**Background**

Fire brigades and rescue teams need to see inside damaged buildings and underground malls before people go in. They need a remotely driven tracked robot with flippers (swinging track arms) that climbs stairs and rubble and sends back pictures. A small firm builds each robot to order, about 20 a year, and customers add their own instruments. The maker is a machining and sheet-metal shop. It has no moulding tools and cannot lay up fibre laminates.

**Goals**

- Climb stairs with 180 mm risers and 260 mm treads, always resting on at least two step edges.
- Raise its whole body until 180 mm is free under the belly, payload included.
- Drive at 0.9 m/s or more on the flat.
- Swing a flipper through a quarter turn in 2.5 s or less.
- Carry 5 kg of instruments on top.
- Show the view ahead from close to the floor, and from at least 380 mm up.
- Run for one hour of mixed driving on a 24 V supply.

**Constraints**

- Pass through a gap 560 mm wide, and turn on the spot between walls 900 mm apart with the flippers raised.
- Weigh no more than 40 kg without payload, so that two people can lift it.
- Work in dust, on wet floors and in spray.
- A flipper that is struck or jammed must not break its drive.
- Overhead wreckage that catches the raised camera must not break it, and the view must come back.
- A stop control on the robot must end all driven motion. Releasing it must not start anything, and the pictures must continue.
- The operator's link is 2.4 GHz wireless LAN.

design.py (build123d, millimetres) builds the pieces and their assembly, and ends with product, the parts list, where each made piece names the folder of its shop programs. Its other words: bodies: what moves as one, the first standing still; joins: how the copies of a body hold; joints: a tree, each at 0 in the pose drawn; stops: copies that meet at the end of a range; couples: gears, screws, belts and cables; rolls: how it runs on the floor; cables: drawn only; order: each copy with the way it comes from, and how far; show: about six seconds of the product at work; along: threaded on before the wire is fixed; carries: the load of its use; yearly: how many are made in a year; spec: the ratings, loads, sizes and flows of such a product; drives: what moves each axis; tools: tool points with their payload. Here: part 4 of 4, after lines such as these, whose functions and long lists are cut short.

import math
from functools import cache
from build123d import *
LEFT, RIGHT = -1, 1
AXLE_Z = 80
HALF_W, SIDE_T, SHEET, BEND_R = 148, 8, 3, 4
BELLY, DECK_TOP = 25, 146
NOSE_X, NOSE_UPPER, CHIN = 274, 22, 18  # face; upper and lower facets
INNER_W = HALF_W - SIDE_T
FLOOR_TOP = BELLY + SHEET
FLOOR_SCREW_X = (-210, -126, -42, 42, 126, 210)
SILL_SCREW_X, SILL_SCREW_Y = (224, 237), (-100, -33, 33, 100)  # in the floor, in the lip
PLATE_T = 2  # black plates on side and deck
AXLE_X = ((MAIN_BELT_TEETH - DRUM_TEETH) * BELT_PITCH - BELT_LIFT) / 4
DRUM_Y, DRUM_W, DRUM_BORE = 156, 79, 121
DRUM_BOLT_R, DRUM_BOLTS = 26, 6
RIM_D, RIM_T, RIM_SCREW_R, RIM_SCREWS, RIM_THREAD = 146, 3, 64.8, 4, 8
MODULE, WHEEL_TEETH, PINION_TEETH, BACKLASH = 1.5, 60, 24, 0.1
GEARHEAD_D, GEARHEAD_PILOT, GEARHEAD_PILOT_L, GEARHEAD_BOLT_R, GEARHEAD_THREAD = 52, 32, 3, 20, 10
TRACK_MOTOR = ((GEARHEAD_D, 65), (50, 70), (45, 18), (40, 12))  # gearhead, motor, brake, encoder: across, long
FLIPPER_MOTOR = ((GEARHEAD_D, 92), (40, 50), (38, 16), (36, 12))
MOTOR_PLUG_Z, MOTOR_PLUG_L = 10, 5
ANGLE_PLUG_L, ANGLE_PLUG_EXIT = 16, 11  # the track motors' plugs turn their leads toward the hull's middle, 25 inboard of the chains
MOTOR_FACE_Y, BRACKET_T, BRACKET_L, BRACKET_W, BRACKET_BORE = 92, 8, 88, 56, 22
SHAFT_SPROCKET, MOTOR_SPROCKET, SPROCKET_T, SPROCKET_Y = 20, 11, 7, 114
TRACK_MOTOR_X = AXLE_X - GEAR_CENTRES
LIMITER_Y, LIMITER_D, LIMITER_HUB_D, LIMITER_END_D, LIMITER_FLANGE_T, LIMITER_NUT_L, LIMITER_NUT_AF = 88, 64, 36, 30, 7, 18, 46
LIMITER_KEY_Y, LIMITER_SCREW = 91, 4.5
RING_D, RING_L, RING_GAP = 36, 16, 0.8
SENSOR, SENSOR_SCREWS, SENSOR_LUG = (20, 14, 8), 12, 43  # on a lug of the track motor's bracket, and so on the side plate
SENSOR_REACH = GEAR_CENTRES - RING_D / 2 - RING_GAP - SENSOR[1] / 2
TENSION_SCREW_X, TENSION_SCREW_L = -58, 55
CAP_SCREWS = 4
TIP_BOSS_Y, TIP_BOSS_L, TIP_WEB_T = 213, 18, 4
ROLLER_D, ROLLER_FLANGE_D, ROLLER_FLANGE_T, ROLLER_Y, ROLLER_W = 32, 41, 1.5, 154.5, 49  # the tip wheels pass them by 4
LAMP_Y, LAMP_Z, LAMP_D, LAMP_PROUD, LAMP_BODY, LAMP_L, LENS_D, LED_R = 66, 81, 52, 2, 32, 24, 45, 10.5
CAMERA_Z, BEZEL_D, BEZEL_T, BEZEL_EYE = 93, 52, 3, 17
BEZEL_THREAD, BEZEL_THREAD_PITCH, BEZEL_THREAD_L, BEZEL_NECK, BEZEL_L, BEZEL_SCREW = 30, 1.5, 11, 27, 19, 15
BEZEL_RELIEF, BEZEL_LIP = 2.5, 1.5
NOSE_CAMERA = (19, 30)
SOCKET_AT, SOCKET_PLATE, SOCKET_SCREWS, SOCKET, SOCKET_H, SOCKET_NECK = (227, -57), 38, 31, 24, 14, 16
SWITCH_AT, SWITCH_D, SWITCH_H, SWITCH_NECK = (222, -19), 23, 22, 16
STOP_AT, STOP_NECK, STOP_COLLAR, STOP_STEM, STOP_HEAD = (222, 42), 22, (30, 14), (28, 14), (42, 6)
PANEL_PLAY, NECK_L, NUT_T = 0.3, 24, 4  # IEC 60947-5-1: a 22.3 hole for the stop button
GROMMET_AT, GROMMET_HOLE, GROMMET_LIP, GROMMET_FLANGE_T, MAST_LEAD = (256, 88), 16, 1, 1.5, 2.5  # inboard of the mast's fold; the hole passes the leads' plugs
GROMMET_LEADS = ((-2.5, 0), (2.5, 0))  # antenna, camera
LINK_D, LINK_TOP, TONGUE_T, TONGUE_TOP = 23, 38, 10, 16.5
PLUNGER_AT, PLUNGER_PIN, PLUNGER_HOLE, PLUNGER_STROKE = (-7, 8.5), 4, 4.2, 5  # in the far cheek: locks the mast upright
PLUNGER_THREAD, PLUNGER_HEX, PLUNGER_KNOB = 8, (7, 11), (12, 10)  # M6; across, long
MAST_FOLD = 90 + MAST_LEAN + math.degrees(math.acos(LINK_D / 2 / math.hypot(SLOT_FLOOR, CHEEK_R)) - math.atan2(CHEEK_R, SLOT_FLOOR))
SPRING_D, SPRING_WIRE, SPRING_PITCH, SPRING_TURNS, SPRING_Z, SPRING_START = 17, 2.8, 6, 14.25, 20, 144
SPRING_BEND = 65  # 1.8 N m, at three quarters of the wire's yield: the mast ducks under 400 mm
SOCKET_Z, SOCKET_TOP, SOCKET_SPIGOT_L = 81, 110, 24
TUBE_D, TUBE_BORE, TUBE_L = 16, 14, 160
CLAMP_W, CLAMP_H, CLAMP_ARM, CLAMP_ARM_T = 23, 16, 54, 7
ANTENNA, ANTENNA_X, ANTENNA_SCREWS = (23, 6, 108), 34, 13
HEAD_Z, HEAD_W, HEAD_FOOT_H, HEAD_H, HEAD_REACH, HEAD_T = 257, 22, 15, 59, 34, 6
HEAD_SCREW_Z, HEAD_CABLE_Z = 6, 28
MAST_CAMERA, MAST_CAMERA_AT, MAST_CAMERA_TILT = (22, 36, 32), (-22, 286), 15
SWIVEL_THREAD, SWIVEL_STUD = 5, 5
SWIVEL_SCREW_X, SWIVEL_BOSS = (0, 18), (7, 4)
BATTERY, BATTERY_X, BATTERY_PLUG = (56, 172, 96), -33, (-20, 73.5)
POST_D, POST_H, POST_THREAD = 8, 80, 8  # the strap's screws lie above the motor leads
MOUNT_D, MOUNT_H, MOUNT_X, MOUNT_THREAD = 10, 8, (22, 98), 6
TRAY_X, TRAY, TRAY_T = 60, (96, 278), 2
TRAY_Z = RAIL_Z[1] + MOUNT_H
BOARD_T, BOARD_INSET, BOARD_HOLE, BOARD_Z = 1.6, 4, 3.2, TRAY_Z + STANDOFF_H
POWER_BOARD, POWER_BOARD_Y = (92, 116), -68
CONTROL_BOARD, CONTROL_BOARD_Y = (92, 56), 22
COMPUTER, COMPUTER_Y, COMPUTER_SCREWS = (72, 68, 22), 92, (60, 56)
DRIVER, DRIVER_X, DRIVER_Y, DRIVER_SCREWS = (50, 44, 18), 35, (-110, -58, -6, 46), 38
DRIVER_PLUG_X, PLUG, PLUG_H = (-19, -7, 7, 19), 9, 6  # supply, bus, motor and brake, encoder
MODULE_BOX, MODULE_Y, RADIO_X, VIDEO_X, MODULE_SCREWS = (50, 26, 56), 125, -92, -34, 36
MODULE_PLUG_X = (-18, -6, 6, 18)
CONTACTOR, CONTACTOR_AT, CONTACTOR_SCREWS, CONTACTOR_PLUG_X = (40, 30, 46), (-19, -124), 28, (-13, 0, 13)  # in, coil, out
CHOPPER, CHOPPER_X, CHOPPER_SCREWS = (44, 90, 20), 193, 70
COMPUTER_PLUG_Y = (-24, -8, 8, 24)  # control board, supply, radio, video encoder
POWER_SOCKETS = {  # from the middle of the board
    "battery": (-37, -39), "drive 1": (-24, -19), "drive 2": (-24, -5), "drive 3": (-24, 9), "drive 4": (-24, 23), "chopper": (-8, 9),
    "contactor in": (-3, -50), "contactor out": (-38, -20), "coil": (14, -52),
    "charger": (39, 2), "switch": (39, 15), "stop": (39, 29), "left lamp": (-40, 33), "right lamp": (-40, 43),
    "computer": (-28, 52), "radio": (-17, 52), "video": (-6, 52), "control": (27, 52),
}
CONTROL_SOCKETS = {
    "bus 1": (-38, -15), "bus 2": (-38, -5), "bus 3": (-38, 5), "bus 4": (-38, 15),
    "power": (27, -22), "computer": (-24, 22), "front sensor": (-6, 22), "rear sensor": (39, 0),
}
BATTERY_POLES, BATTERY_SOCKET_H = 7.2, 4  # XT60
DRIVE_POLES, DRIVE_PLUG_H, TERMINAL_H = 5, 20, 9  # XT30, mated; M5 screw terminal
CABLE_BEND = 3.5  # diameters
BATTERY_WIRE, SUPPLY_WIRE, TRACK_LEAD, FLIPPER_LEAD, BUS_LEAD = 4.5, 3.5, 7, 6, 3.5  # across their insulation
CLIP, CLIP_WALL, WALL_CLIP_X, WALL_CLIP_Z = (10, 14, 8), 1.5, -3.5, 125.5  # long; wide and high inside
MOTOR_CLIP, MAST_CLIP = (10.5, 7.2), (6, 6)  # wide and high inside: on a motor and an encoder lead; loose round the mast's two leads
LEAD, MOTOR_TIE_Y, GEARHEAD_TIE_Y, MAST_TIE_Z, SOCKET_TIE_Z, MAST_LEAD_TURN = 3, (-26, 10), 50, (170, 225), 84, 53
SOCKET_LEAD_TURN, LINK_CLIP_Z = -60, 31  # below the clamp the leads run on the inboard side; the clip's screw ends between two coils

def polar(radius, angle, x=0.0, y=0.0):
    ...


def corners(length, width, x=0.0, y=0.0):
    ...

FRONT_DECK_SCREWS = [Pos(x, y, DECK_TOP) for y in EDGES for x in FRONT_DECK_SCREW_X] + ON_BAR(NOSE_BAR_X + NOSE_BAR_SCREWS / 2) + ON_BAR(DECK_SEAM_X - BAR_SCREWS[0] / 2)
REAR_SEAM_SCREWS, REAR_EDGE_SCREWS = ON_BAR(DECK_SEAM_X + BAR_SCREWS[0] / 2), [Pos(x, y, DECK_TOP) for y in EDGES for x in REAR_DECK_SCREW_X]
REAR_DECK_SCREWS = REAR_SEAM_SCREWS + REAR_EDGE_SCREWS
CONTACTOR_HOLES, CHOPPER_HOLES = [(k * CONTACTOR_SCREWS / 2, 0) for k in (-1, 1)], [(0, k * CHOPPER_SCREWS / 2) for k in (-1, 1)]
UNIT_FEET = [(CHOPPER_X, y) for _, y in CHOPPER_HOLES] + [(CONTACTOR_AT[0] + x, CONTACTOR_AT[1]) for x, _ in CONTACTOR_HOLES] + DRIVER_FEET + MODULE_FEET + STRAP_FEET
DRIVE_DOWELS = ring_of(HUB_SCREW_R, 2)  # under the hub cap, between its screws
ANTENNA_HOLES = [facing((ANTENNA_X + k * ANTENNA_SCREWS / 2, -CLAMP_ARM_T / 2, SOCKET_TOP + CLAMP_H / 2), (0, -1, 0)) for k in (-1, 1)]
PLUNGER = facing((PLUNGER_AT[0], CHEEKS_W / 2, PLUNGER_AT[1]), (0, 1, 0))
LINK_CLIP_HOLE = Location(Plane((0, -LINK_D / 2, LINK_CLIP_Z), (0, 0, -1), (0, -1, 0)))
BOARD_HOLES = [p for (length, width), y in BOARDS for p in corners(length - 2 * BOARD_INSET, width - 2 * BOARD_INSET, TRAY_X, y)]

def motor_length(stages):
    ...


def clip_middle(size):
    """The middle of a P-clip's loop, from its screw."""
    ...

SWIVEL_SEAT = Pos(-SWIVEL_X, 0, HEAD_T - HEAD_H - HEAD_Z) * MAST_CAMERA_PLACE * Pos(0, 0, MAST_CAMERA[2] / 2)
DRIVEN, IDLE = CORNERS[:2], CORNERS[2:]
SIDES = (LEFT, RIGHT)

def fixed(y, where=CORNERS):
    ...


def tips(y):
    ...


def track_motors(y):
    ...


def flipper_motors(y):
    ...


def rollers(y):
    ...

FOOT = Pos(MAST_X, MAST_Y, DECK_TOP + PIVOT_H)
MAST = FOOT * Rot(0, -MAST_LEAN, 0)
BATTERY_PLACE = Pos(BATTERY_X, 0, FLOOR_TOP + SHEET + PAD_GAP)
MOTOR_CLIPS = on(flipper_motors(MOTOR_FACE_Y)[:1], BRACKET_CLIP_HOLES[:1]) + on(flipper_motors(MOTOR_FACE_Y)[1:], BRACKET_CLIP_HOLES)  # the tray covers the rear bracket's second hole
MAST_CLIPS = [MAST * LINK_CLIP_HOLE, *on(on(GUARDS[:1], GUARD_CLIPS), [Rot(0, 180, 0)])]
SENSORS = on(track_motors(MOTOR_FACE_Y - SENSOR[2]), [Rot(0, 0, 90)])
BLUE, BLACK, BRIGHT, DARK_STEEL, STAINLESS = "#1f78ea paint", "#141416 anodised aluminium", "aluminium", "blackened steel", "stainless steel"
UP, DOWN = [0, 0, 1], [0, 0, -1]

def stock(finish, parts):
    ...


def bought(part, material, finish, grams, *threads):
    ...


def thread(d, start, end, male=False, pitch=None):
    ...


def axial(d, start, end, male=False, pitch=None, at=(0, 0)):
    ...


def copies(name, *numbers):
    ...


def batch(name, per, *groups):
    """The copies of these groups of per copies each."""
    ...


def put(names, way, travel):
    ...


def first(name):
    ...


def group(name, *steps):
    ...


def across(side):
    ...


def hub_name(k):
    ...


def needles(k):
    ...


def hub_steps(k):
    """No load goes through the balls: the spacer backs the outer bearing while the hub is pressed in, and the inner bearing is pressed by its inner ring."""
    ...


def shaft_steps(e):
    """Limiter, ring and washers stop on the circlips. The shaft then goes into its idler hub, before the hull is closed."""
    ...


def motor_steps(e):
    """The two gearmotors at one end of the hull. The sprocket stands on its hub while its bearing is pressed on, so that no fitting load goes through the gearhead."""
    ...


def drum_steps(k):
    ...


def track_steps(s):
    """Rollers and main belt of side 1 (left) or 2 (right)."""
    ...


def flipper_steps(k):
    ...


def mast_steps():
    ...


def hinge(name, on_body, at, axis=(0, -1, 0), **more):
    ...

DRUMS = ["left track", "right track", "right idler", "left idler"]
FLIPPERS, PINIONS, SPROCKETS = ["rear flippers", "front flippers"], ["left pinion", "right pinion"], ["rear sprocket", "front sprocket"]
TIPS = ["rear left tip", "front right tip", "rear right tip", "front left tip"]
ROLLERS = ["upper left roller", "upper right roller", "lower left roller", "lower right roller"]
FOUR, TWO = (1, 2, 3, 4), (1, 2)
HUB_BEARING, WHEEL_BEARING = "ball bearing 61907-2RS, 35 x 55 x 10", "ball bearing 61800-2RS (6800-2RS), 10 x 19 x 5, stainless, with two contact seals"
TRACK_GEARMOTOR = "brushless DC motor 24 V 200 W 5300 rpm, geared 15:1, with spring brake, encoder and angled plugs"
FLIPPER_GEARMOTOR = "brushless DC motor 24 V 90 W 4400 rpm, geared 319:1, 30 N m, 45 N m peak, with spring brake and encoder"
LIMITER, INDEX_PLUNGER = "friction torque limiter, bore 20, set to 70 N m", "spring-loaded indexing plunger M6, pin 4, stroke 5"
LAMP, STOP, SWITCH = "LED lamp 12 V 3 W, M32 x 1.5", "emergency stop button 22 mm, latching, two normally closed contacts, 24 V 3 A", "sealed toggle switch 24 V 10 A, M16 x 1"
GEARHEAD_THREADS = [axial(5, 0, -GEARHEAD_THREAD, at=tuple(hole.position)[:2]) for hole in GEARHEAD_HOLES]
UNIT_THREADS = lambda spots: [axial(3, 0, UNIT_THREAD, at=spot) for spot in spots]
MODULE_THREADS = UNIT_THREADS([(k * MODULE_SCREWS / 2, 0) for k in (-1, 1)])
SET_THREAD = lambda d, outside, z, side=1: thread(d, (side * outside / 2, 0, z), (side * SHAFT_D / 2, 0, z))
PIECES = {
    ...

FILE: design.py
    **stock(STAINLESS, {
        "Side hatch screw": "ISO4762 M3x8", "Housing screw": "ISO4762 M4x14", "Flipper bracket washer": "ISO7089 M5", "Flipper bracket screw": "ISO4762 M5x25", "Sensor screw": "ISO4762 M3x14",
        "Foot screw": "ISO10642 M3x6", "End screw": "ISO7380 M6x16", "Hub cap screw": "ISO7380 M5x16", "Tip cap screw": "ISO7380 M3x16", "Tip wheel screw": "ISO7380 M6x12",
        "Back plate screw": "ISO7380 M3x8", "Slide washer": "ISO7089 M4", "Slide screw": "ISO4762 M4x14", "Roller bracket screw": "ISO4762 M5x14", "Roller bracket pin screw": "ISO7380 M3x12",
        "Roller screw": "ISO7380 M6x50", "Deck hatch screw": "ISO7380 M3x8", "Plate screw": "ISO7380 M3x6", "Clinch nut": "CLINCH M4", "Mast foot screw": "ISO7380 M4x10", "Mast stop screw": "ISO4762 M3x6",
        "Pivot screw": "ISO4762 M6x40", "Pivot nut": "ISO7040 M6", "Mast screw": "ISO7380 M3x4", "Clamp screw": "ISO4762 M3x14", "Antenna screw": "ISO7380 M3x12",
        "Strap screw": "ISO7380 M3x8", "Unit screw": "ISO10642 M3x8", "Rail screw": "ISO4762 M4x16", "Tray screw": "ISO7380 M4x6", "Standoff": "STANDOFF M3x8", "Board screw": "ISO7380 M3x6",
        "Rear deck screw": "ISO7380 M3x12", "Guard screw": "ISO7380 M3x8", "Guide screw": "ISO10642 M3x10", "Guide nut": "ISO10511 M3", "Sprocket bearing outer ring": "BEARING 6804", "Sprocket bearing inner ring": "BEARING 6804",
    }),
    "Friction washer": {"bought": "NYLON M6"},
    "Pivot sleeve": bought("spacer 6.2 x 12 x 9", "aluminium", BLACK, 2),
    "Disc spring": {**bought("disc spring DIN 2093 A 12.5, 12.5 x 6.2 x 0.7", "stainless spring steel 301", STAINLESS, 0.5), "flexible": True},
    "Index plunger": bought(INDEX_PLUNGER, "stainless steel", DARK_STEEL, 3, axial(6, 0, -PLUNGER_THREAD, True)),
    "Index plunger pin": bought(INDEX_PLUNGER, "stainless steel", DARK_STEEL, 5),
    "Deck spacer": bought("spacer 3.2 x 5 x 2", "aluminium", BRIGHT, 0.06),
    "Strap post": bought("spacer post 8 x 80, M3 both ends", "aluminium", BRIGHT, 11, axial(3, 0, POST_THREAD), axial(3, POST_H, POST_H - POST_THREAD)),
    "Cable clip": bought("self-adhesive cable clip", "PA6", "black plastic", 0.8),
    "Motor lead clip": bought("nylon P-clip 9 mm, for an M3 screw", "PA6", "black plastic", 0.5),
    "Mast lead clip": bought("nylon P-clip 6 mm, for an M3 screw", "PA6", "black plastic", 0.3),
    **{name: {**bought(f"cable tie 2.5 x {length}", "PA6", "black plastic", 0.003 * length), "flexible": True} for name, length in (("Motor tie", 200), ("Gearhead tie", 200), ("Mast tie", 100), ("Socket tie", 140))},
    "Hub bearing outer ring": bought(HUB_BEARING, "steel", "steel", 48),
    "Hub bearing inner ring": bought(HUB_BEARING, "steel", "steel", 26),
    "Wheel bearing outer ring": bought(WHEEL_BEARING, "stainless steel", STAINLESS, 3.7),
    "Wheel bearing inner ring": bought(WHEEL_BEARING, "stainless steel", STAINLESS, 1.8),
    "Tension screw": bought("socket cap screw DIN 912 M5 x 55, threaded to the head", "stainless steel", STAINLESS, 9, axial(5, 0, -TENSION_SCREW_L, True)),
    "Hub seal": bought("shaft seal DIN 3760 A 40 x 55 x 7", "rubber NBR", "black rubber", 14),
    "Shaft seal": bought("shaft seal DIN 3760 A 20 x 32 x 6", "rubber NBR", "black rubber", 5),
    "Needle bearing": bought("drawn cup needle roller bearing HK 2016, 20 x 26 x 16, greased", "bearing steel 100Cr6", "steel", 19),
    "Thrust washer": bought("oil-filled bronze thrust washer 20 x 34 x 1.5", "sintered bronze", "bronze", 6),
    "Support washer": bought("support washer DIN 988 SS 20 x 28 x 2", "spring steel", "steel", 5),
    "Shaft circlip": {**bought("circlip DIN 471 20 x 1.2", "spring steel", DARK_STEEL, 1.3), "flexible": True},
    "Hub circlip": {**bought("circlip DIN 471 35 x 1.5", "spring steel", DARK_STEEL, 4), "flexible": True},
    "Gear key": bought("parallel key DIN 6885 A 6 x 6 x 22", "steel", "steel", 6),
    "Limiter key": bought("parallel key DIN 6885 A 6 x 6 x 36", "steel", "steel", 10),
    "End washer": bought("washer DIN 440 R 6.6", "stainless steel", STAINLESS, 5),
    "Main belt": bought("timing belt T10 x 1320, 45 wide, steel cords, with cleats", "rubber", "#2b2c2e rubber", 400),
    "Flipper belt": bought("timing belt T10 x 760, 25 wide, steel cords, with cleats", "rubber", "#2b2c2e rubber", 128),
    "Chain": bought("roller chain ISO 606 08B-1, 36 links", "steel", DARK_STEEL, 315),
    "Limiter hub": bought(LIMITER, "steel", "zinc steel", 310, axial(LIMITER_HUB_D, 0, SPROCKET_Y - LIMITER_Y, True, 1.5), SET_THREAD(5, LIMITER_HUB_D, LIMITER_SCREW, -1)),
    "Limiter nut": bought(LIMITER, "steel", "zinc steel", 150, axial(LIMITER_HUB_D, 0, LIMITER_NUT_L, pitch=1.5)),
    "Track gearmotor": bought(TRACK_GEARMOTOR, "steel", "#3a3d42 paint", 1480, *GEARHEAD_THREADS),
    "Track gearmotor shaft": bought(TRACK_GEARMOTOR, "steel", "steel", 45),
    "Flipper gearmotor": bought(FLIPPER_GEARMOTOR, "steel", "#3a3d42 paint", 1350, *GEARHEAD_THREADS),
    "Flipper gearmotor shaft": bought(FLIPPER_GEARMOTOR, "steel", "steel", 45),
    "Magnet ring": bought("magnetic encoder ring, bore 20", "aluminium", "dark grey plastic", 35, SET_THREAD(4, RING_D, RING_L / 2)),
    "Angle sensor": bought("absolute magnetic angle sensor, 5 V 0.1 W", "ABS", "black plastic", 6),
    "Lamp": bought(LAMP, "aluminium", "#f2f2f0 paint", 60, axial(LAMP_BODY, 0, LAMP_L, True, 1.5)),
    "Lamp lens": bought(LAMP, "PC", "clear", 3),
    "Lamp nut": bought("lock nut M32 x 1.5", "brass", "nickel", 15, axial(LAMP_BODY, 0, NUT_T, pitch=1.5)),
    "Bezel nut": bought("lock nut M30 x 1.5", "brass", "nickel", 14, axial(BEZEL_THREAD, 0, NUT_T, pitch=BEZEL_THREAD_PITCH)),
    "Nose camera": bought("bullet camera 19 mm, 12 V 1.5 W", "aluminium", "#30343c paint", 25),
    "Charging socket": bought("charging socket 30 V 3 A, M16 x 1, with dust cap", "PA6", "white plastic", 16, axial(SOCKET_NECK, -NECK_L, 0, True, 1)),
    "Main switch": bought(SWITCH, "PA6", "#2a2b2d plastic", 28, axial(SWITCH_NECK, -NECK_L, 0, True, 1)),
    "Main switch lever": bought(SWITCH, "brass", "chrome", 3),
    "Panel nut": bought("lock nut M16 x 1", "brass", "nickel", 5, axial(SWITCH_NECK, 0, NUT_T, pitch=1)),
    "Stop button": bought(STOP, "PA6", "black plastic", 30, axial(STOP_NECK, -NECK_L, 0, True, 1)),
    "Stop button head": bought(STOP, "PC", "#f0381e plastic", 12),
    "Stop button nut": bought("lock nut M22 x 1", "PA6", "black plastic", 2, axial(STOP_NECK, 0, NUT_T, pitch=1)),
    "Tether eye": bought("eye screw M3", "stainless steel", STAINLESS, 2, axial(3, 0, -SHEET - 1, True)),  # for a signal lead; it is too small to lift the robot
    "Tether stud": bought("ball stud M3", "stainless steel", STAINLESS, 2, axial(3, 0, -SHEET - 1, True)),
    "Grommet": bought("split grommet for two 2.5 mm leads, 16 mm hole, 3 mm panel", "rubber EPDM", "black rubber", 2),
    "Head grommet": bought("split grommet for a 2.5 mm lead, 6 mm hole, 6 mm panel", "rubber EPDM", "black rubber", 1),
    "Mast tube": bought("carbon-fibre tube 16 x 14 x 160", "carbon fibre", "#1b1b1c plastic", 12),
    "Antenna": bought("flat antenna 2.4 GHz, with brass M3 inserts", "ABS", "white plastic", 14, *(thread(3, hole.position + Vector(0, CLAMP_ARM_T, 0), hole.position + Vector(0, CLAMP_ARM_T + ANTENNA[1], 0)) for hole in ANTENNA_HOLES)),
    "Mast camera": bought("colour camera 12 V 1.5 W, with a brass M4 insert", "ABS", "black plastic", 32, axial(4, MAST_CAMERA[2] / 2, MAST_CAMERA[2] / 2 - SWIVEL_STUD - 2)),
    "Camera swivel": bought("camera ball foot with M4 stud", "steel", "chrome", 6, axial(3, 0, -SWIVEL_THREAD), axial(3, 0, -SWIVEL_BOSS[1], at=(SWIVEL_SCREW_X[1], 0)), thread(4, SWIVEL_SEAT.position, (SWIVEL_SEAT * Pos(0, 0, -SWIVEL_STUD)).position, True)),
    "Battery": bought("lithium-ion battery 25.2 V 12 Ah, 40 A, 60 A peak, with protection board and thermistor", "ABS", "#28508c plastic", 1750),

    "Motor driver": bought("servo driver 24 V 10 A, 20 A peak, for 12 to 36 volts, CAN, with safe torque off, brake output and soft start", "aluminium", "#505860 paint", 70, *UNIT_THREADS([(k * DRIVER_SCREWS / 2, 0) for k in (-1, 1)])),
    "Contactor": bought("sealed DC contactor 80 A, breaks 400 A at 48 volts, coil 24 V 3 W", "PBT-GF30", "black plastic", 130, *UNIT_THREADS(CONTACTOR_HOLES)),
    "Brake chopper": bought("brake chopper for a 24 V rail, clamps at 32 volts, 20 A peak, with its own resistor", "aluminium", "#505860 paint", 120, *UNIT_THREADS(CHOPPER_HOLES)),
    "Radio": bought("wireless LAN radio 12 V 3 W", "aluminium", "#c8c8c4 paint", 70, *MODULE_THREADS),
    "Video encoder": bought("video encoder, two channels, 12 V 3 W", "aluminium", "#505860 paint", 70, *MODULE_THREADS),
    "Computer": bought("fanless computer 12 V 8 W", "aluminium", "#70757c paint", 160, *UNIT_THREADS(corners(*COMPUTER_SCREWS))),
    "Rubber mount": bought("rubber mount 10 x 8, M4 stud and insert", "rubber NR", "black rubber", 3, axial(4, 0, -MOUNT_THREAD, True), axial(4, MOUNT_H, MOUNT_H - MOUNT_THREAD + 1)),
}

BODIES = {
    "frame": ["Floor-1"],
    **{
        DRUMS[k - 1]: [
            hub_name(k), f"Drum-{k}", f"Shaft seal-{k}", f"Hub spacer-{k}", f"Hub circlip-{k}", f"Bearing spacer-{k}", *needles(k), *batch("Hub bearing inner ring", 2, k), *batch("Drum screw", DRUM_BOLTS, k),
            *batch("Rim", 2, k), *batch("Rim screw", 2 * RIM_SCREWS, k), *([f"Gear key-{k}", f"Track gear-{k}"] if k <= 2 else []),
        ] for k in FOUR
    },
    **{
        FLIPPERS[e - 1]: [
            *(f"{name}-{e}" for name in ("Flipper shaft", "Limiter key", "Limiter hub", "Shaft sprocket", "Limiter nut", "Limiter set screw", "Support washer", "Magnet ring", "Magnet ring set screw")),
            *(f"{name}-{k}" for k in (e, e + 2) for name in ("Shaft circlip", "Thrust washer", "Flipper flange", "End washer", "End screw", "Flipper plate", "Hub cap", "Tip cap", "Tip axle", "Draw screw", "Bearing washer", "Tip wheel screw", "Flipper belt")),
            *batch("Drive dowel", len(DRIVE_DOWELS), e, e + 2), *batch("Hub cap screw", CAP_SCREWS, e, e + 2), *batch("Tip cap screw", CAP_SCREWS, e, e + 2), *batch("Wheel bearing inner ring", 2, e, e + 2),
        ] for e in TWO
    },
    **{PINIONS[e - 1]: [f"Track gearmotor shaft-{e}", f"Track pinion-{e}", f"Motor set screw-{e}"] for e in TWO},
    **{SPROCKETS[e - 1]: [f"Flipper gearmotor shaft-{e}", f"Motor sprocket-{e}", f"Motor set screw-{e + 2}", f"Sprocket bearing inner ring-{e}"] for e in TWO},
    **{TIPS[k - 1]: [f"Tip wheel-{k}", *batch("Wheel bearing outer ring", 2, k)] for k in FOUR},
    **{ROLLERS[k - 1]: [f"Roller-{k}", *batch("Wheel bearing outer ring", 2, k + 4)] for k in FOUR},
    "mast lock": ["Index plunger pin-1"],
    "mast fold": ["Mast link-1", "Mast spring-1", *copies("Mast screw", 1, 2), "Mast lead clip-1", "Clip screw-4"],
    "mast spring": [
        *(f"{name}-1" for name in ("Mast socket", "Mast tube", "Antenna clamp", "Clamp screw", "Antenna", "Mast head", "Head grommet", "Camera swivel", "Mast camera", "Socket tie")),
        *copies("Mast screw", *range(3, 9)), *copies("Antenna screw", 1, 2), *copies("Swivel screw", 1, 2), *copies("Mast tie", 1, 2),
    ],
}

# But for those of the front deck, side hatch, battery strap and chain tensioners, every screw without a lock nut has thread locker, which is no join here
# The laps of floor, nose and tail, the housings, bridges, lamps, bezel, port and socket plates and the screws through the hull have sealant, which isn't drawn
JOINS = [
    *([f"Sprocket bearing inner ring-{e}", f"Motor sprocket-{e}", "press"] for e in TWO),
    *([f"Hub bearing inner ring-{k}", hub_name((k + 1) // 2), "press"] for k in range(1, 9)),
    *([f"Wheel bearing outer ring-{k}", f"Tip wheel-{(k + 1) // 2}", "press"] for k in range(1, 9)),
    *([f"Wheel bearing outer ring-{k + 8}", f"Roller-{(k + 1) // 2}", "press"] for k in range(1, 9)),
    *([f"Hub seal-{k}", f"Hub housing-{k}", "press"] for k in FOUR),
    *([part, hub_name(k), "press"] for k in FOUR for part in (f"Shaft seal-{k}", *needles(k))),
    *([f"Dowel-{k}", f"Sill-{(k + 1) // 2}", "press"] for k in FOUR),
    *([dowel, f"Flipper flange-{k}", "press"] for k in FOUR for dowel in batch("Drive dowel", len(DRIVE_DOWELS), k)),
    *([f"Clinch nut-{k}", "Rear deck-1", "press"] for k in FOUR),
    *([f"Standoff-{k + 1}", "Tray-1", "press"] for k in range(len(BOARD_HOLES))),
    ["Cable clip-1", "Right side plate-1", "glue"],
    *([tie, "Track gearmotor-2", "tie"] for tie in (*copies("Motor tie", *TWO), "Gearhead tie-1")),
    *([f"Mast tie-{k}", "Mast tube-1", "tie"] for k in TWO),
    ["Socket tie-1", "Mast socket-1", "tie"],
    *(["Mast spring-1", piece, "glue"] for piece in ("Mast link-1", "Mast socket-1")),  # its end coils are potted in epoxy
    *([f"Lamp lens-{k}", f"Lamp-{k}", "glue"] for k in TWO),
    ["Mast tube-1", "Mast socket-1", "glue"],
    ["Mast tube-1", "Mast head-1", "glue"],
    ["Antenna clamp-1", "Mast tube-1", "clamp"],
]

JOINTS = [
    *(hinge(name, "frame", place.position) for name, place in zip(DRUMS, fixed(DRUM_Y))),
    *(hinge(name, "frame", (end * AXLE_X, 0, AXLE_Z), (0, end, 0)) for name, (end, _) in zip(FLIPPERS, IDLE)),
    *(hinge(name, "frame", place.position) for name, place in zip(PINIONS, track_motors(MOTOR_FACE_Y))),
    *(hinge(name, "frame", place.position, (0, end, 0)) for name, place, (end, _) in zip(SPROCKETS, flipper_motors(MOTOR_FACE_Y), IDLE)),
    *(hinge(name, FLIPPERS[k % 2], place.position) for k, (name, place) in enumerate(zip(TIPS, tips(TIP_BOSS_Y + TIP_BOSS_L / 2)))),
    *(hinge(name, "frame", place.position) for name, place in zip(ROLLERS, rollers(ROLLER_Y + ROLLER_W / 2))),
    {"name": "mast lock", "type": "slide", "on": "frame", "moves": "mast lock", "at": list((FOOT * PLUNGER).position), "axis": [0, 1, 0], "range": [0, PLUNGER_STROKE], "holds_by": ["Index plunger-1", "Index plunger pin-1"]},
    hinge("mast fold", "frame", FOOT.position, (0, 1, 0), range=[0, round(MAST_FOLD)], after={"mast lock": PLUNGER_STROKE}, holds_by=["Index plunger pin-1", "Mast link-1"]),  # folded, the friction washers keep it down
    hinge("mast spring", "mast fold", (MAST * Pos(0, 0, (LINK_TOP + SOCKET_Z) / 2)).position, (0, 1, 0), range=[-SPRING_BEND, SPRING_BEND], flexes="Mast spring-1"),  # the spring bends any way, along its free coils
]

COUPLES = [
    *({"follows": PINIONS[e - 1], "drive": DRUMS[e - 1], "ratio": -WHEEL_TEETH / PINION_TEETH, "between": [f"Track pinion-{e}", f"Track gear-{e}"]} for e in TWO),
    *({"follows": SPROCKETS[e - 1], "drive": FLIPPERS[e - 1], "between": [f"Motor sprocket-{e}", f"Shaft sprocket-{e}"], "belt": f"Chain-{e}"} for e in TWO),
    *({"follows": DRUMS[4 - s], "drive": DRUMS[s - 1], "between": [f"Drum-{5 - s}", f"Drum-{s}"], "belt": f"Main belt-{s}"} for s in TWO),
    *({"follows": ROLLERS[k - 1], "drive": DRUMS[s - 1], "between": [f"Roller-{k}", f"Drum-{s}"], "belt": f"Main belt-{s}"} for s in TWO for k in (s, s + 2)),
    *({"follows": TIPS[k - 1], "drive": DRUMS[k - 1], "between": [f"Tip wheel-{k}", f"Drum-{k}"], "belt": f"Flipper belt-{k}"} for k in FOUR),
]

ORDER = [
    first("Floor-1"),
    *(step for e in TWO for step in (group(f"sill {e}", first(f"Sill-{e}"), *(put(f"Dowel-{2 * e - 2 + s}", across(SIDES[s - 1]), 10) for s in TWO)), put(f"@sill {e}", UP, 10))),
    put(batch("Sill screw", len(SILL_SCREW_Y), 1, 2), DOWN, 12),
    put("Brake chopper-1", UP, 20), put(copies("Unit screw", *TWO), DOWN, 12),
    put(copies("Chain guide", *TWO), UP, 10), put(copies("Guide screw", *FOUR), DOWN, 12), put(copies("Guide nut", *FOUR), UP, 10),
    group("left side", first("Left side plate-1"), *hub_steps(1), *hub_steps(4), *shaft_steps(2)),
    put("@left side", across(LEFT), 400), put(batch("Floor screw", len(FLOOR_SCREW_X), 1), DOWN, 15),
    group("right side", first("Right side plate-1"), *hub_steps(2), *hub_steps(3), *shaft_steps(1), put("Cable clip-1", across(LEFT), 12)),
    put("@right side", across(RIGHT), 490), put(batch("Floor screw", len(FLOOR_SCREW_X), 2), DOWN, 15),
    put("Battery cradle-1", UP, 20), put(copies("Foot screw", *FOUR), DOWN, 10),
    *motor_steps(1), *motor_steps(2),
    put(copies("Motor lead clip", 1, 2, 3), UP, 12), put(copies("Clip screw", 1, 2, 3), UP, 12), {"put": [*copies("Motor tie", *TWO), "Gearhead tie-1"], "in_place": "tied"},
    put([*copies("Motor driver", *FOUR), "Radio-1", "Video encoder-1", "Contactor-1", *copies("Strap post", *TWO)], UP, 130), put(copies("Unit screw", *range(3, len(UNIT_FEET) + 1)), DOWN, 12),
    put(copies("Tray rail", *TWO), UP, 80), *(put(batch("Rail screw", 2, s), across(SIDES[s - 1]), 20) for s in TWO), put(copies("Rubber mount", *FOUR), UP, 70),
    group(
        "tray", first("Tray-1"), put(batch("Standoff", len(BOARD_HOLES), 1), DOWN, 12), put(["Power board-1", "Control board-1", "Computer-1"], UP, 20),
        put(batch("Board screw", len(BOARD_HOLES), 1), UP, 12), put(batch("Board screw", 4, 3), DOWN, 12),
    ),
    put("@tray", UP, 60), put(copies("Tray screw", *FOUR), UP, 60),
    put(copies("Mast lead clip", 2, 3), across(LEFT), 12), put(copies("Clip screw", 5, 6), across(LEFT), 12),
    put(["Nose bar-1", "Cross bar-1"], UP, 20), *(put(batch("Cross bar screw", 4, s), across(SIDES[s - 1]), 20) for s in TWO),
    group(
        "nose", first("Nose-1"), *(put([f"Lamp-{k}", f"Lamp lens-{k}"], [-1, 0, 0], 30) for k in TWO), put(copies("Lamp nut", *TWO), [1, 0, 0], 30),
        put("Camera bezel-1", [-1, 0, 0], 25), put("Bezel nut-1", [1, 0, 0], 25), put("Nose camera-1", [1, 0, 0], 30), put("Camera set screw-1", UP, 8),
    ),
    put("@nose", [-1, 0, 0], 60), put(copies("Nose screw", 1, 2) + batch("Sill screw", len(SILL_SCREW_Y), 4), DOWN, 15), put(copies("Nose screw", 3, 4), [-1, 0, -1], 15), put(batch("Nose screw", 4, 2), UP, 15),
    put("Tail-1", [1, 0, 0], 50), put(copies("Tail screw", 1, 2) + batch("Sill screw", len(SILL_SCREW_Y), 3), DOWN, 15), put(copies("Tail screw", 3, 4, 5, 6), [1, 0, 0], 15),
    put("Side hatch gasket-1", across(LEFT), 10), put("Side hatch-1", across(LEFT), 10), put(copies("Side hatch screw", *FOUR), across(LEFT), 12),
    *(step for k in FOUR for step in drum_steps(k)),
    *track_steps(1), *track_steps(2),
    *(step for k in FOUR for step in flipper_steps(k)),
    put("Deck gasket-1", UP, 30), put(batch("Deck spacer", len(FRONT_DECK_SCREWS + REAR_DECK_SCREWS), 1), UP, 10),
    group("socket", first("Socket plate-1"), put("Charging socket-1", UP, 30), put("Panel nut-1", DOWN, 25)),
    group(
        "rear deck", first("Rear deck-1"), put(copies("Clinch nut", *FOUR), DOWN, 5), put("Grommet-1", UP, 10), put([*copies("Tether eye", *TWO), "Tether stud-1"], UP, 10),
        put(["Port plate-1"], UP, 10), put("@socket", UP, 30), put(batch("Plate screw", 8, 1), UP, 25), put("Deck hatch gasket-1", UP, 10), put("Deck hatch-1", UP, 10), put(copies("Deck hatch screw", *FOUR), UP, 12),
        put(["Main switch-1", "Main switch lever-1"], UP, 30), put("Panel nut-2", DOWN, 25), put(["Stop button-1", "Stop button head-1"], UP, 30), put("Stop button nut-1", DOWN, 25),
        *mast_steps(),
    ),
    put("@rear deck", UP, 60), put(copies("Deck screw", 13, 14) + batch("Rear deck screw", len(REAR_EDGE_SCREWS), 1), UP, 15),
    put("Battery pad-1", UP, 130), put("Battery-1", UP, 130), put("Battery strap-1", UP, 130), put(copies("Strap screw", *TWO), UP, 130),
    put("Front deck-1", UP, 30), put(copies("Deck screw", *range(1, 13)), UP, 15),
]


def cable(d, finish, *route):
    """Straight runs between the route's corners, with round bends."""
    points = [Vector(p) for p in route]
    ways = [(b - a).normalized() for a, b in zip(points, points[1:])]
    radius, through = CABLE_BEND * d, [(points[0], ways[0])]
    for corner, before, after in zip(points[1:], ways, ways[1:]):
        half = math.radians(before.get_angle(after)) / 2
        crown = corner + (after - before).normalized() * radius * (1 / math.cos(half) - 1)
        through += [(corner - before * radius * math.tan(half), before), (crown, (before + after).normalized()), (corner + after * radius * math.tan(half), after)]
    through.append((points[-1], ways[-1]))
    body = lambda point: next((name for name, z in (("mast spring", SOCKET_Z - SPRING_PITCH), ("mast fold", SPRING_Z)) if point.Z > FOOT.position.Z + z), "frame")
    return {"d": d, "finish": finish, "through": [[body(p), [round(v, 2) for v in p], [round(v, 3) for v in w]] for p, w in through]}


def pair(d, *route):
    """Minus and plus side by side, from a socket whose poles lie along y."""
    points = [Vector(p) for p in route]
    ways = [(b - a).normalized() for a, b in zip(points, points[1:])]
    offsets = [Vector(0, DRIVE_POLES / 2, 0)]
    for before, after in zip(ways, ways[1:] + ways[-1:]):
        offsets.append(offsets[-1] - before * (offsets[-1].dot(before + after) / before.dot(before + after)))
    return [cable(d, finish, *(point + offset * k for point, offset in zip(points, offsets))) for finish, k in ((DARK, -1), (RED, 1))]


def leaving(socket, z):
    """Straight up from a socket to a height."""
    return socket, (*socket[:2], z)


def entering(socket, z):
    return leaving(socket, z)[::-1]


def entering_motor(place, plug, y):
    """Along a flipper gearmotor's axis, from y into its upper (1) or lower (-1) plug."""
    socket = (place * Pos(0, plug * MOTOR_PLUG_Z, -motor_length(FLIPPER_MOTOR) - MOTOR_PLUG_L)).position
    return (socket.X, y, socket.Z), socket


def to_track_motor(e, plug):
    """Through the clips on the flipper bracket and into an angled plug, at the rear (1) or front (2): the motor lead (1) or the encoder lead (-1)."""
    end, aside = DRIVEN[e - 1][0], {1: (TRACK_LEAD - MOTOR_CLIP[0]) / 2, -1: (MOTOR_CLIP[0] - LEAD) / 2 - 0.2}[plug]
    held = [(clip * Pos(clip_middle(MOTOR_CLIP) + (0, aside, 0))).position for clip in MOTOR_CLIPS[e - 1 : 2 * e - 1]]
    socket = (track_motors(MOTOR_FACE_Y)[e - 1] * Pos(-(PLUG + 3) / 2, plug * MOTOR_PLUG_Z, -motor_length(TRACK_MOTOR) - ANGLE_PLUG_EXIT)).position
    return held[-1] - (end * 13, 0, 0), held[0] + (end * 10, 0, 0), socket - (end * 9, 0, 0), socket


def along_motor(case, tie, way):
    """On top of the front track gearmotor, through a tie."""
    return [(-TRACK_MOTOR_X, tie + k * way * 14, AXLE_Z + (case + LEAD) / 2) for k in (-1, 1)]


def to_lamp(side):
    """Through a tie on the front track gearmotor, and over the flipper shaft."""
    tie, y, z = MOTOR_TIE_Y[side == RIGHT], side * (LAMP_Y - 8), LAMP_Z + 11
    return *along_motor(TRACK_MOTOR[1][0], tie, side), (-175, tie + side * 26, 124), (-200, y, 122), (-238, y, 122), (-238, y, z), (LAMP_L - NOSE_X, y, z)


def down_spring(k):
    """Through the tie on the mast's socket, and down beside the spring through the clip on the link, in which the lead slides."""
    at = (LINK_CLIP_HOLE * Pos(clip_middle(MAST_CLIP) + (0, (k - 0.5) * (MAST_LEAD + 0.1), 0))).position
    return (*ON_SOCKET[k], SOCKET_TIE_Z + 7), (*ON_SOCKET[k], SOCKET_TIE_Z - 8), (at.X, at.Y, LINK_TOP + 4), (at.X, at.Y, LINK_CLIP_Z - 7)


def through_deck(k, top):
    """Down through the grommet, and forward through the clips on the chain guard and on the right wall."""
    at, y, rise = (GROMMET_AT[0] + GROMMET_LEADS[k][0], GROMMET_AT[1]), INNER_W - CLIP_WALL - CLIP[2] / 2, (0.5 - k) * (MAST_LEAD + 0.1)
    back, front = ((clip * Pos(clip_middle(MAST_CLIP) + (0, rise, 0))).position for clip in MAST_CLIPS[1:])
    return (*at, top), (*at, back.Z), back + (20, 0, 0), front - (57, 0, 0), (WALL_CLIP_X + 25, y, WALL_CLIP_Z + rise), (WALL_CLIP_X - 15, y, WALL_CLIP_Z + rise)


def up_mast(*points):
    return [(MAST * Pos(*p)).position for p in points]


POWER = {name: (TRAY_X + x, POWER_BOARD_Y + y, BOARD_Z + BOARD_T) for name, (x, y) in POWER_SOCKETS.items()}
CONTROL = {name: (TRAY_X + x, CONTROL_BOARD_Y + y, BOARD_Z + BOARD_T) for name, (x, y) in CONTROL_SOCKETS.items()}
SUPPLY, BUS, PHASES, ENCODER = ([(DRIVER_X + x, y, FLOOR_TOP + DRIVER[2] + PLUG_H) for y in DRIVER_Y] for x in DRIVER_PLUG_X)
RADIO, VIDEO = ([(middle + x, MODULE_Y, FLOOR_TOP + MODULE_BOX[2] + PLUG_H) for x in MODULE_PLUG_X] for middle in (RADIO_X, VIDEO_X))
PORTS = [(TRAY_X - (COMPUTER[0] + PLUG_H) / 2, COMPUTER_Y + y, TRAY_Z + TRAY_T + COMPUTER[2] / 2) for y in COMPUTER_PLUG_Y]
TERMINALS = [(BATTERY_PLACE * Pos(BATTERY_PLUG[0], -BATTERY[1] / 2 - 6, BATTERY_PLUG[1] + z)).position for z in (4, -4)]
POLES = [Vector(POWER["battery"]) + (0, k * BATTERY_POLES / 2, BATTERY_SOCKET_H) for k in (-1, 1)]
REAR_FLIPPER, FRONT_FLIPPER = flipper_motors(MOTOR_FACE_Y)
SENSOR_LEADS = [tuple((place * Pos(SENSOR[0] / 2, -SENSOR_REACH, SENSOR[2] / 2)).position) for place in SENSORS]
POSTS = [Vector(POWER[name]) + (0, 0, TERMINAL_H) for name in ("contactor in", "contactor out")]
CONTACTS = [(CONTACTOR_AT[0] + x, CONTACTOR_AT[1], FLOOR_TOP + CONTACTOR[2] + PLUG_H) for x in CONTACTOR_PLUG_X]
CHOPPER_PLUG = (CHOPPER_X, 0, FLOOR_TOP + CHOPPER[2] + PLUG_H)
OVER_PLUGS = BOARD_Z + BOARD_T + DRIVE_PLUG_H + CABLE_BEND * SUPPLY_WIRE  # the supply wires bend only above their plugs
ON_TUBE = tuple(polar((TUBE_D + MAST_LEAD) / 2, MAST_LEAD_TURN))[:2]
ON_SOCKET = [tuple(polar(LINK_D / 2 + MAST_LEAD, SOCKET_LEAD_TURN) + polar(k * MAST_LEAD / 2, SOCKET_LEAD_TURN + 90))[:2] for k in (-1, 1)]
RED, WHITE, DARK, GREY, ORANGE = "red rubber", "white rubber", "black rubber", "grey rubber", "orange rubber"

# Rails
#   24 V battery   25.2 V pack, bolted 40 A fuse: 30 A running, 60 A for a second; two wires of 4 mm2; charged through a diode and a 3 A fuse
#   24 V drives    through the 80 A contactor, on 4 mm2; the brake chopper holds it under 32 V while the motors brake
#   24 V switched  main switch, 3 A fuse, 2.4 A: the converters, the stop circuit and, as RUN, the drivers' safe torque off and brakes
#   12 V logic     converter, 2 A: computer 0.7 A, radio 0.25 A; it stays on during a stop
#   12 V video     converter, 2 A: video encoder with both cameras 0.5 A, lamps 0.5 A through a transistor
#   5 V            converter, 1 A: control board, which makes 3.3 V and feeds the angle sensors
# Drivers, each with two supply wires of 2.5 mm2, a bus lead (CAN and RUN), a motor lead (three phases and the brake) and an encoder lead
#   1 rear flippers and 3 front flippers, 5 A, 10 A peak, phases of 0.75 mm2; 2 right track and 4 left track, 10 A, 20 A peak, phases of 1.5 mm2
# Stop
#   The button's first contact drops a self-holding relay and with it the contactor; its second takes RUN away, so the torque ends and the brakes close.
#   Releasing it starts nothing: the relay pulls in only when the operator enables the drives anew. The controller reads RUN and the drives' rail.
# Inputs
#   Stop button, main switch and charging socket: power board, on JST XH plugs of four, two and three ways. Angle sensors: control board, SPI.
#   Cameras: video encoder. Video encoder and radio: computer, Ethernet. Control board: computer, serial. Antenna: radio.
CABLES = [  # routes inside the hull
    # Battery, and the contactor with its coil
    cable(BATTERY_WIRE, DARK, TERMINALS[0], TERMINALS[0] + (0, -23, 0), POLES[0] - (25, 0, 0), POLES[0]),
    cable(BATTERY_WIRE, RED, TERMINALS[1], TERMINALS[1] + (0, -21, 0), POLES[1] - (25, 0, 0), POLES[1]),
    cable(BATTERY_WIRE, RED, POSTS[0], POSTS[0] - (20, 0, 0), *entering(CONTACTS[0], 122)),
    cable(BATTERY_WIRE, RED, POSTS[1], POSTS[1] - (16, 0, 0), (-4, -106, 124), *entering(CONTACTS[2], 108)),
    cable(3, DARK, *leaving(POWER["coil"], 130), (30, -130, 126), (-10, -134, 106), *entering(CONTACTS[1], 98)),
    # Drivers and brake chopper: supply
    *pair(SUPPLY_WIRE, *leaving(POWER["drive 1"], OVER_PLUGS), (10, -86, OVER_PLUGS), (7, -80, 101), *entering(SUPPLY[0], 59)),
    *pair(SUPPLY_WIRE, *leaving(POWER["drive 2"], OVER_PLUGS), (11, -73, OVER_PLUGS), (7, -65, 101), *entering(SUPPLY[1], 56)),
    *pair(SUPPLY_WIRE, *leaving(POWER["drive 3"], OVER_PLUGS), (12, -59, OVER_PLUGS), (5, -40, 95), *entering(SUPPLY[2], 61)),
    *pair(SUPPLY_WIRE, *leaving(POWER["drive 4"], OVER_PLUGS), (10, -46, OVER_PLUGS), (0, -34, 119), (1, 6, 90), *entering(SUPPLY[3], 62)),
    *pair(SUPPLY_WIRE, *leaving(POWER["chopper"], OVER_PLUGS), (69, -59, OVER_PLUGS), (121, -57, 123), (138, -54, 120), *entering(CHOPPER_PLUG, 96)),
    # Drivers: bus and RUN
    cable(BUS_LEAD, GREY, *leaving(CONTROL["bus 1"], 128), (4, -14, 128), (7, -16, 88), (24, -40, 88), (22, -85, 76), *entering(BUS[0], 68)),
    cable(BUS_LEAD, GREY, *leaving(CONTROL["bus 2"], 130), (8, -4, 126), (8, -8, 88), *entering(BUS[1], 76)),
    cable(BUS_LEAD, GREY, *leaving(CONTROL["bus 3"], 128), (5, 8, 128), (8, 8, 86), *entering(BUS[2], 72)),
    cable(BUS_LEAD, GREY, *leaving(CONTROL["bus 4"], 128), (3, 56, 128), (3, 58, 84), *entering(BUS[3], 80)),
    # Motors with their brakes, then encoders
    cable(FLIPPER_LEAD, ORANGE, *leaving(PHASES[0], 81), *entering_motor(REAR_FLIPPER, 1, -103)),
    cable(TRACK_LEAD, ORANGE, *leaving(PHASES[1], 70), (12, -99, 92), (-16, -107, 93), (-44, -107, 92), *to_track_motor(2, 1)),
    cable(FLIPPER_LEAD, ORANGE, *leaving(PHASES[2], 76), (35, 30, 76), (35, 106, 72), *entering_motor(FRONT_FLIPPER, 1, 106)),
    cable(TRACK_LEAD, ORANGE, *leaving(PHASES[3], 79), (72, 87.7, 91.1), *to_track_motor(1, 1)[1:]),
    cable(3, DARK, *leaving(ENCODER[0], 71), *entering_motor(REAR_FLIPPER, -1, -92)),
    cable(3, DARK, *leaving(ENCODER[1], 61), (33, -83, 76), (11, -103, 82), (-40, -100.5, 88), *to_track_motor(2, -1)),
    cable(3, DARK, *leaving(ENCODER[2], 66), (48, 30, 64), (48, 76, 62), (20, 103, 50), *entering_motor(FRONT_FLIPPER, -1, 103)),
    cable(3, DARK, *leaving(ENCODER[3], 62), (62, 52, 85), (80, 72, 90), *to_track_motor(1, -1)),
    # Deck: charging socket, main switch, stop button
    cable(3, DARK, *leaving(POWER["charger"], 128), (166, -64, 117), *entering((*SOCKET_AT, DECK_TOP + PLATE_T - NECK_L), 110)),
    cable(3, DARK, *leaving(POWER["switch"], 128), (182, -27, 115), *entering((*SWITCH_AT, DECK_TOP - NECK_L), 108)),
    cable(3.5, DARK, *leaving(POWER["stop"], 131), (124, -21, 124), (190, 22, 113), *entering((*STOP_AT, DECK_TOP - NECK_L), 105)),
    # Lamps, round the ends of the battery's strap
    cable(LEAD, DARK, *leaving(POWER["left lamp"], 120), (3, -38, 141), (-4, -104, 129), (-58, -104, 129), (-120, -14, 114), *to_lamp(LEFT)),
    cable(LEAD, DARK, *leaving(POWER["right lamp"], 134), (0, 0, 139), (0, 106, 139), (-70, 106, 139), (-108, -2, 122), *to_lamp(RIGHT)),
    # Control board and angle sensors
    cable(1.5, GREY, *leaving(POWER["control"], 122), *entering(CONTROL["power"], 122)),  # flat, eight cores
    cable(3, GREY, *leaving(CONTROL["computer"], 128), (8, 64, 132), (6, *PORTS[0][1:]), PORTS[0]),
    cable(3, GREY, *leaving(CONTROL["rear sensor"], 127), *entering(SENSOR_LEADS[0], 127)),
    cable(3, GREY, *leaving(CONTROL["front sensor"], 136), (10, 110, 139), (-70, 110, 139), *entering(SENSOR_LEADS[1], 124)),
    # 12 V and Ethernet
    cable(3, RED, *leaving(POWER["computer"], 134), (28, 40, 136), (3, 84, 134), (3, *PORTS[1][1:]), PORTS[1]),
    cable(3, RED, *leaving(POWER["radio"], 134), (43, 80, 132), (-10, 114, 132), *entering(RADIO[2], 128)),
    cable(3, RED, *leaving(POWER["video"], 130), (62, 30, 132), (62, 112, 133), *entering(VIDEO[2], 132)),
    cable(4, GREY, PORTS[2], (0, *PORTS[2][1:]), (-20, 112, 112), *entering(RADIO[3], 112)),
    cable(4, GREY, PORTS[3], (6, *PORTS[3][1:]), *entering(VIDEO[3], 109)),
    # Cameras and antenna. The mast's two leads lie close along its spring. Their slack, for the spring's bend and the fold, is one low loop over the deck, inboard of the mast and behind the stop button
    cable(LEAD, DARK, (BEZEL_LIP - BEZEL_T + NOSE_CAMERA[1] - NOSE_X, 0, CAMERA_Z), (-233, 0, CAMERA_Z), (-233, 0, 116), (-200, 22, 112), *along_motor(GEARHEAD_D, GEARHEAD_TIE_Y, RIGHT), (-100, 100, 118), *entering(VIDEO[0], 120)),
    cable(
        MAST_LEAD, WHITE, *up_mast((-11, 0, HEAD_Z + HEAD_CABLE_Z), (22, 0, HEAD_Z + HEAD_CABLE_Z), (22, 0, 262), (*ON_TUBE, 240), (*ON_TUBE, 155), (15, 10, 135), (15, 10, 105), (16, -5, 98), *down_spring(1)),
        (231, 100, 161), (238, 70, 161), *through_deck(1, 161), *entering(VIDEO[1], 118),
    ),
    cable(
        MAST_LEAD, DARK, *up_mast((ANTENNA_X, 6.5, SOCKET_TOP), (ANTENNA_X, 6.5, 101), (16, -12, 98), *down_spring(0)),
        (228, 99, 158), (234, 69, 158), *through_deck(0, 158), (-60, 134, 127), *entering(RADIO[0], 122),
    ),
]

product = {
    "name": "Tracked rescue robot with four flippers",
    "yearly": 20,
    "pieces": PIECES,
    "bodies": BODIES,
    "joins": JOINS,
    "joints": JOINTS,
    "stops": [
        {"joint": "mast fold", "at": 0, "between": ["Mast link-1", "Mast stop-1"]}, {"joint": "mast fold", "at": round(MAST_FOLD), "between": ["Mast link-1", "Mast foot-1"]},
        *({"joint": "mast lock", "at": at, "between": ["Index plunger pin-1", "Index plunger-1"]} for at in (0, PLUNGER_STROKE)),
    ],
    "couples": COUPLES,
    "drives": [
        *({"joint": DRUMS[e - 1], "by": [f"Track gearmotor-{e}", f"Track gearmotor shaft-{e}"], "rated": 10, "peak": 20, "speed": 845, "brake": True} for e in TWO),
        *({"joint": FLIPPERS[e - 1], "by": [f"Flipper gearmotor-{e}", f"Flipper gearmotor shaft-{e}"], "rated": 52, "peak": 70, "speed": 45, "brake": True} for e in TWO),
    ],
    "rolls": {"along": [-1, 0, 0], "wheels": [[DRUMS[k - 1], f"Drum-{k}"] for k in FOUR], "driven_by": DRUMS[0]},
    "tools": [{"on": "Front deck-1", "at": [-60, 0, DECK_TOP], "payload_kg": 5}],
    "carries": [{"on": ["Front deck-1"], "newtons": 50}],
    "cables": CABLES,
    "order": ORDER,
    "show": [
        {"move": {"left track": 200, "right track": 200, "front flippers": 45}, "seconds": 1.5},
        {"light": True, "move": {"left track": 400, "right track": 400, "front flippers": 95, "rear flippers": 83}, "seconds": 2},
        {"move": {"left track": 0, "right track": 0, "front flippers": 0, "rear flippers": 0}, "seconds": 2.5},
    ],
    "spec": {
        "grams": 30000,
        "size": [None, 504, None],
        "volts": 24,
        "run_hours": 1,
        "loads": [*({"joint": name, "newton_metres": 52} for name in FLIPPERS), *({"joint": name, "newton_metres": 20} for name in DRUMS[:2])],
    },
}
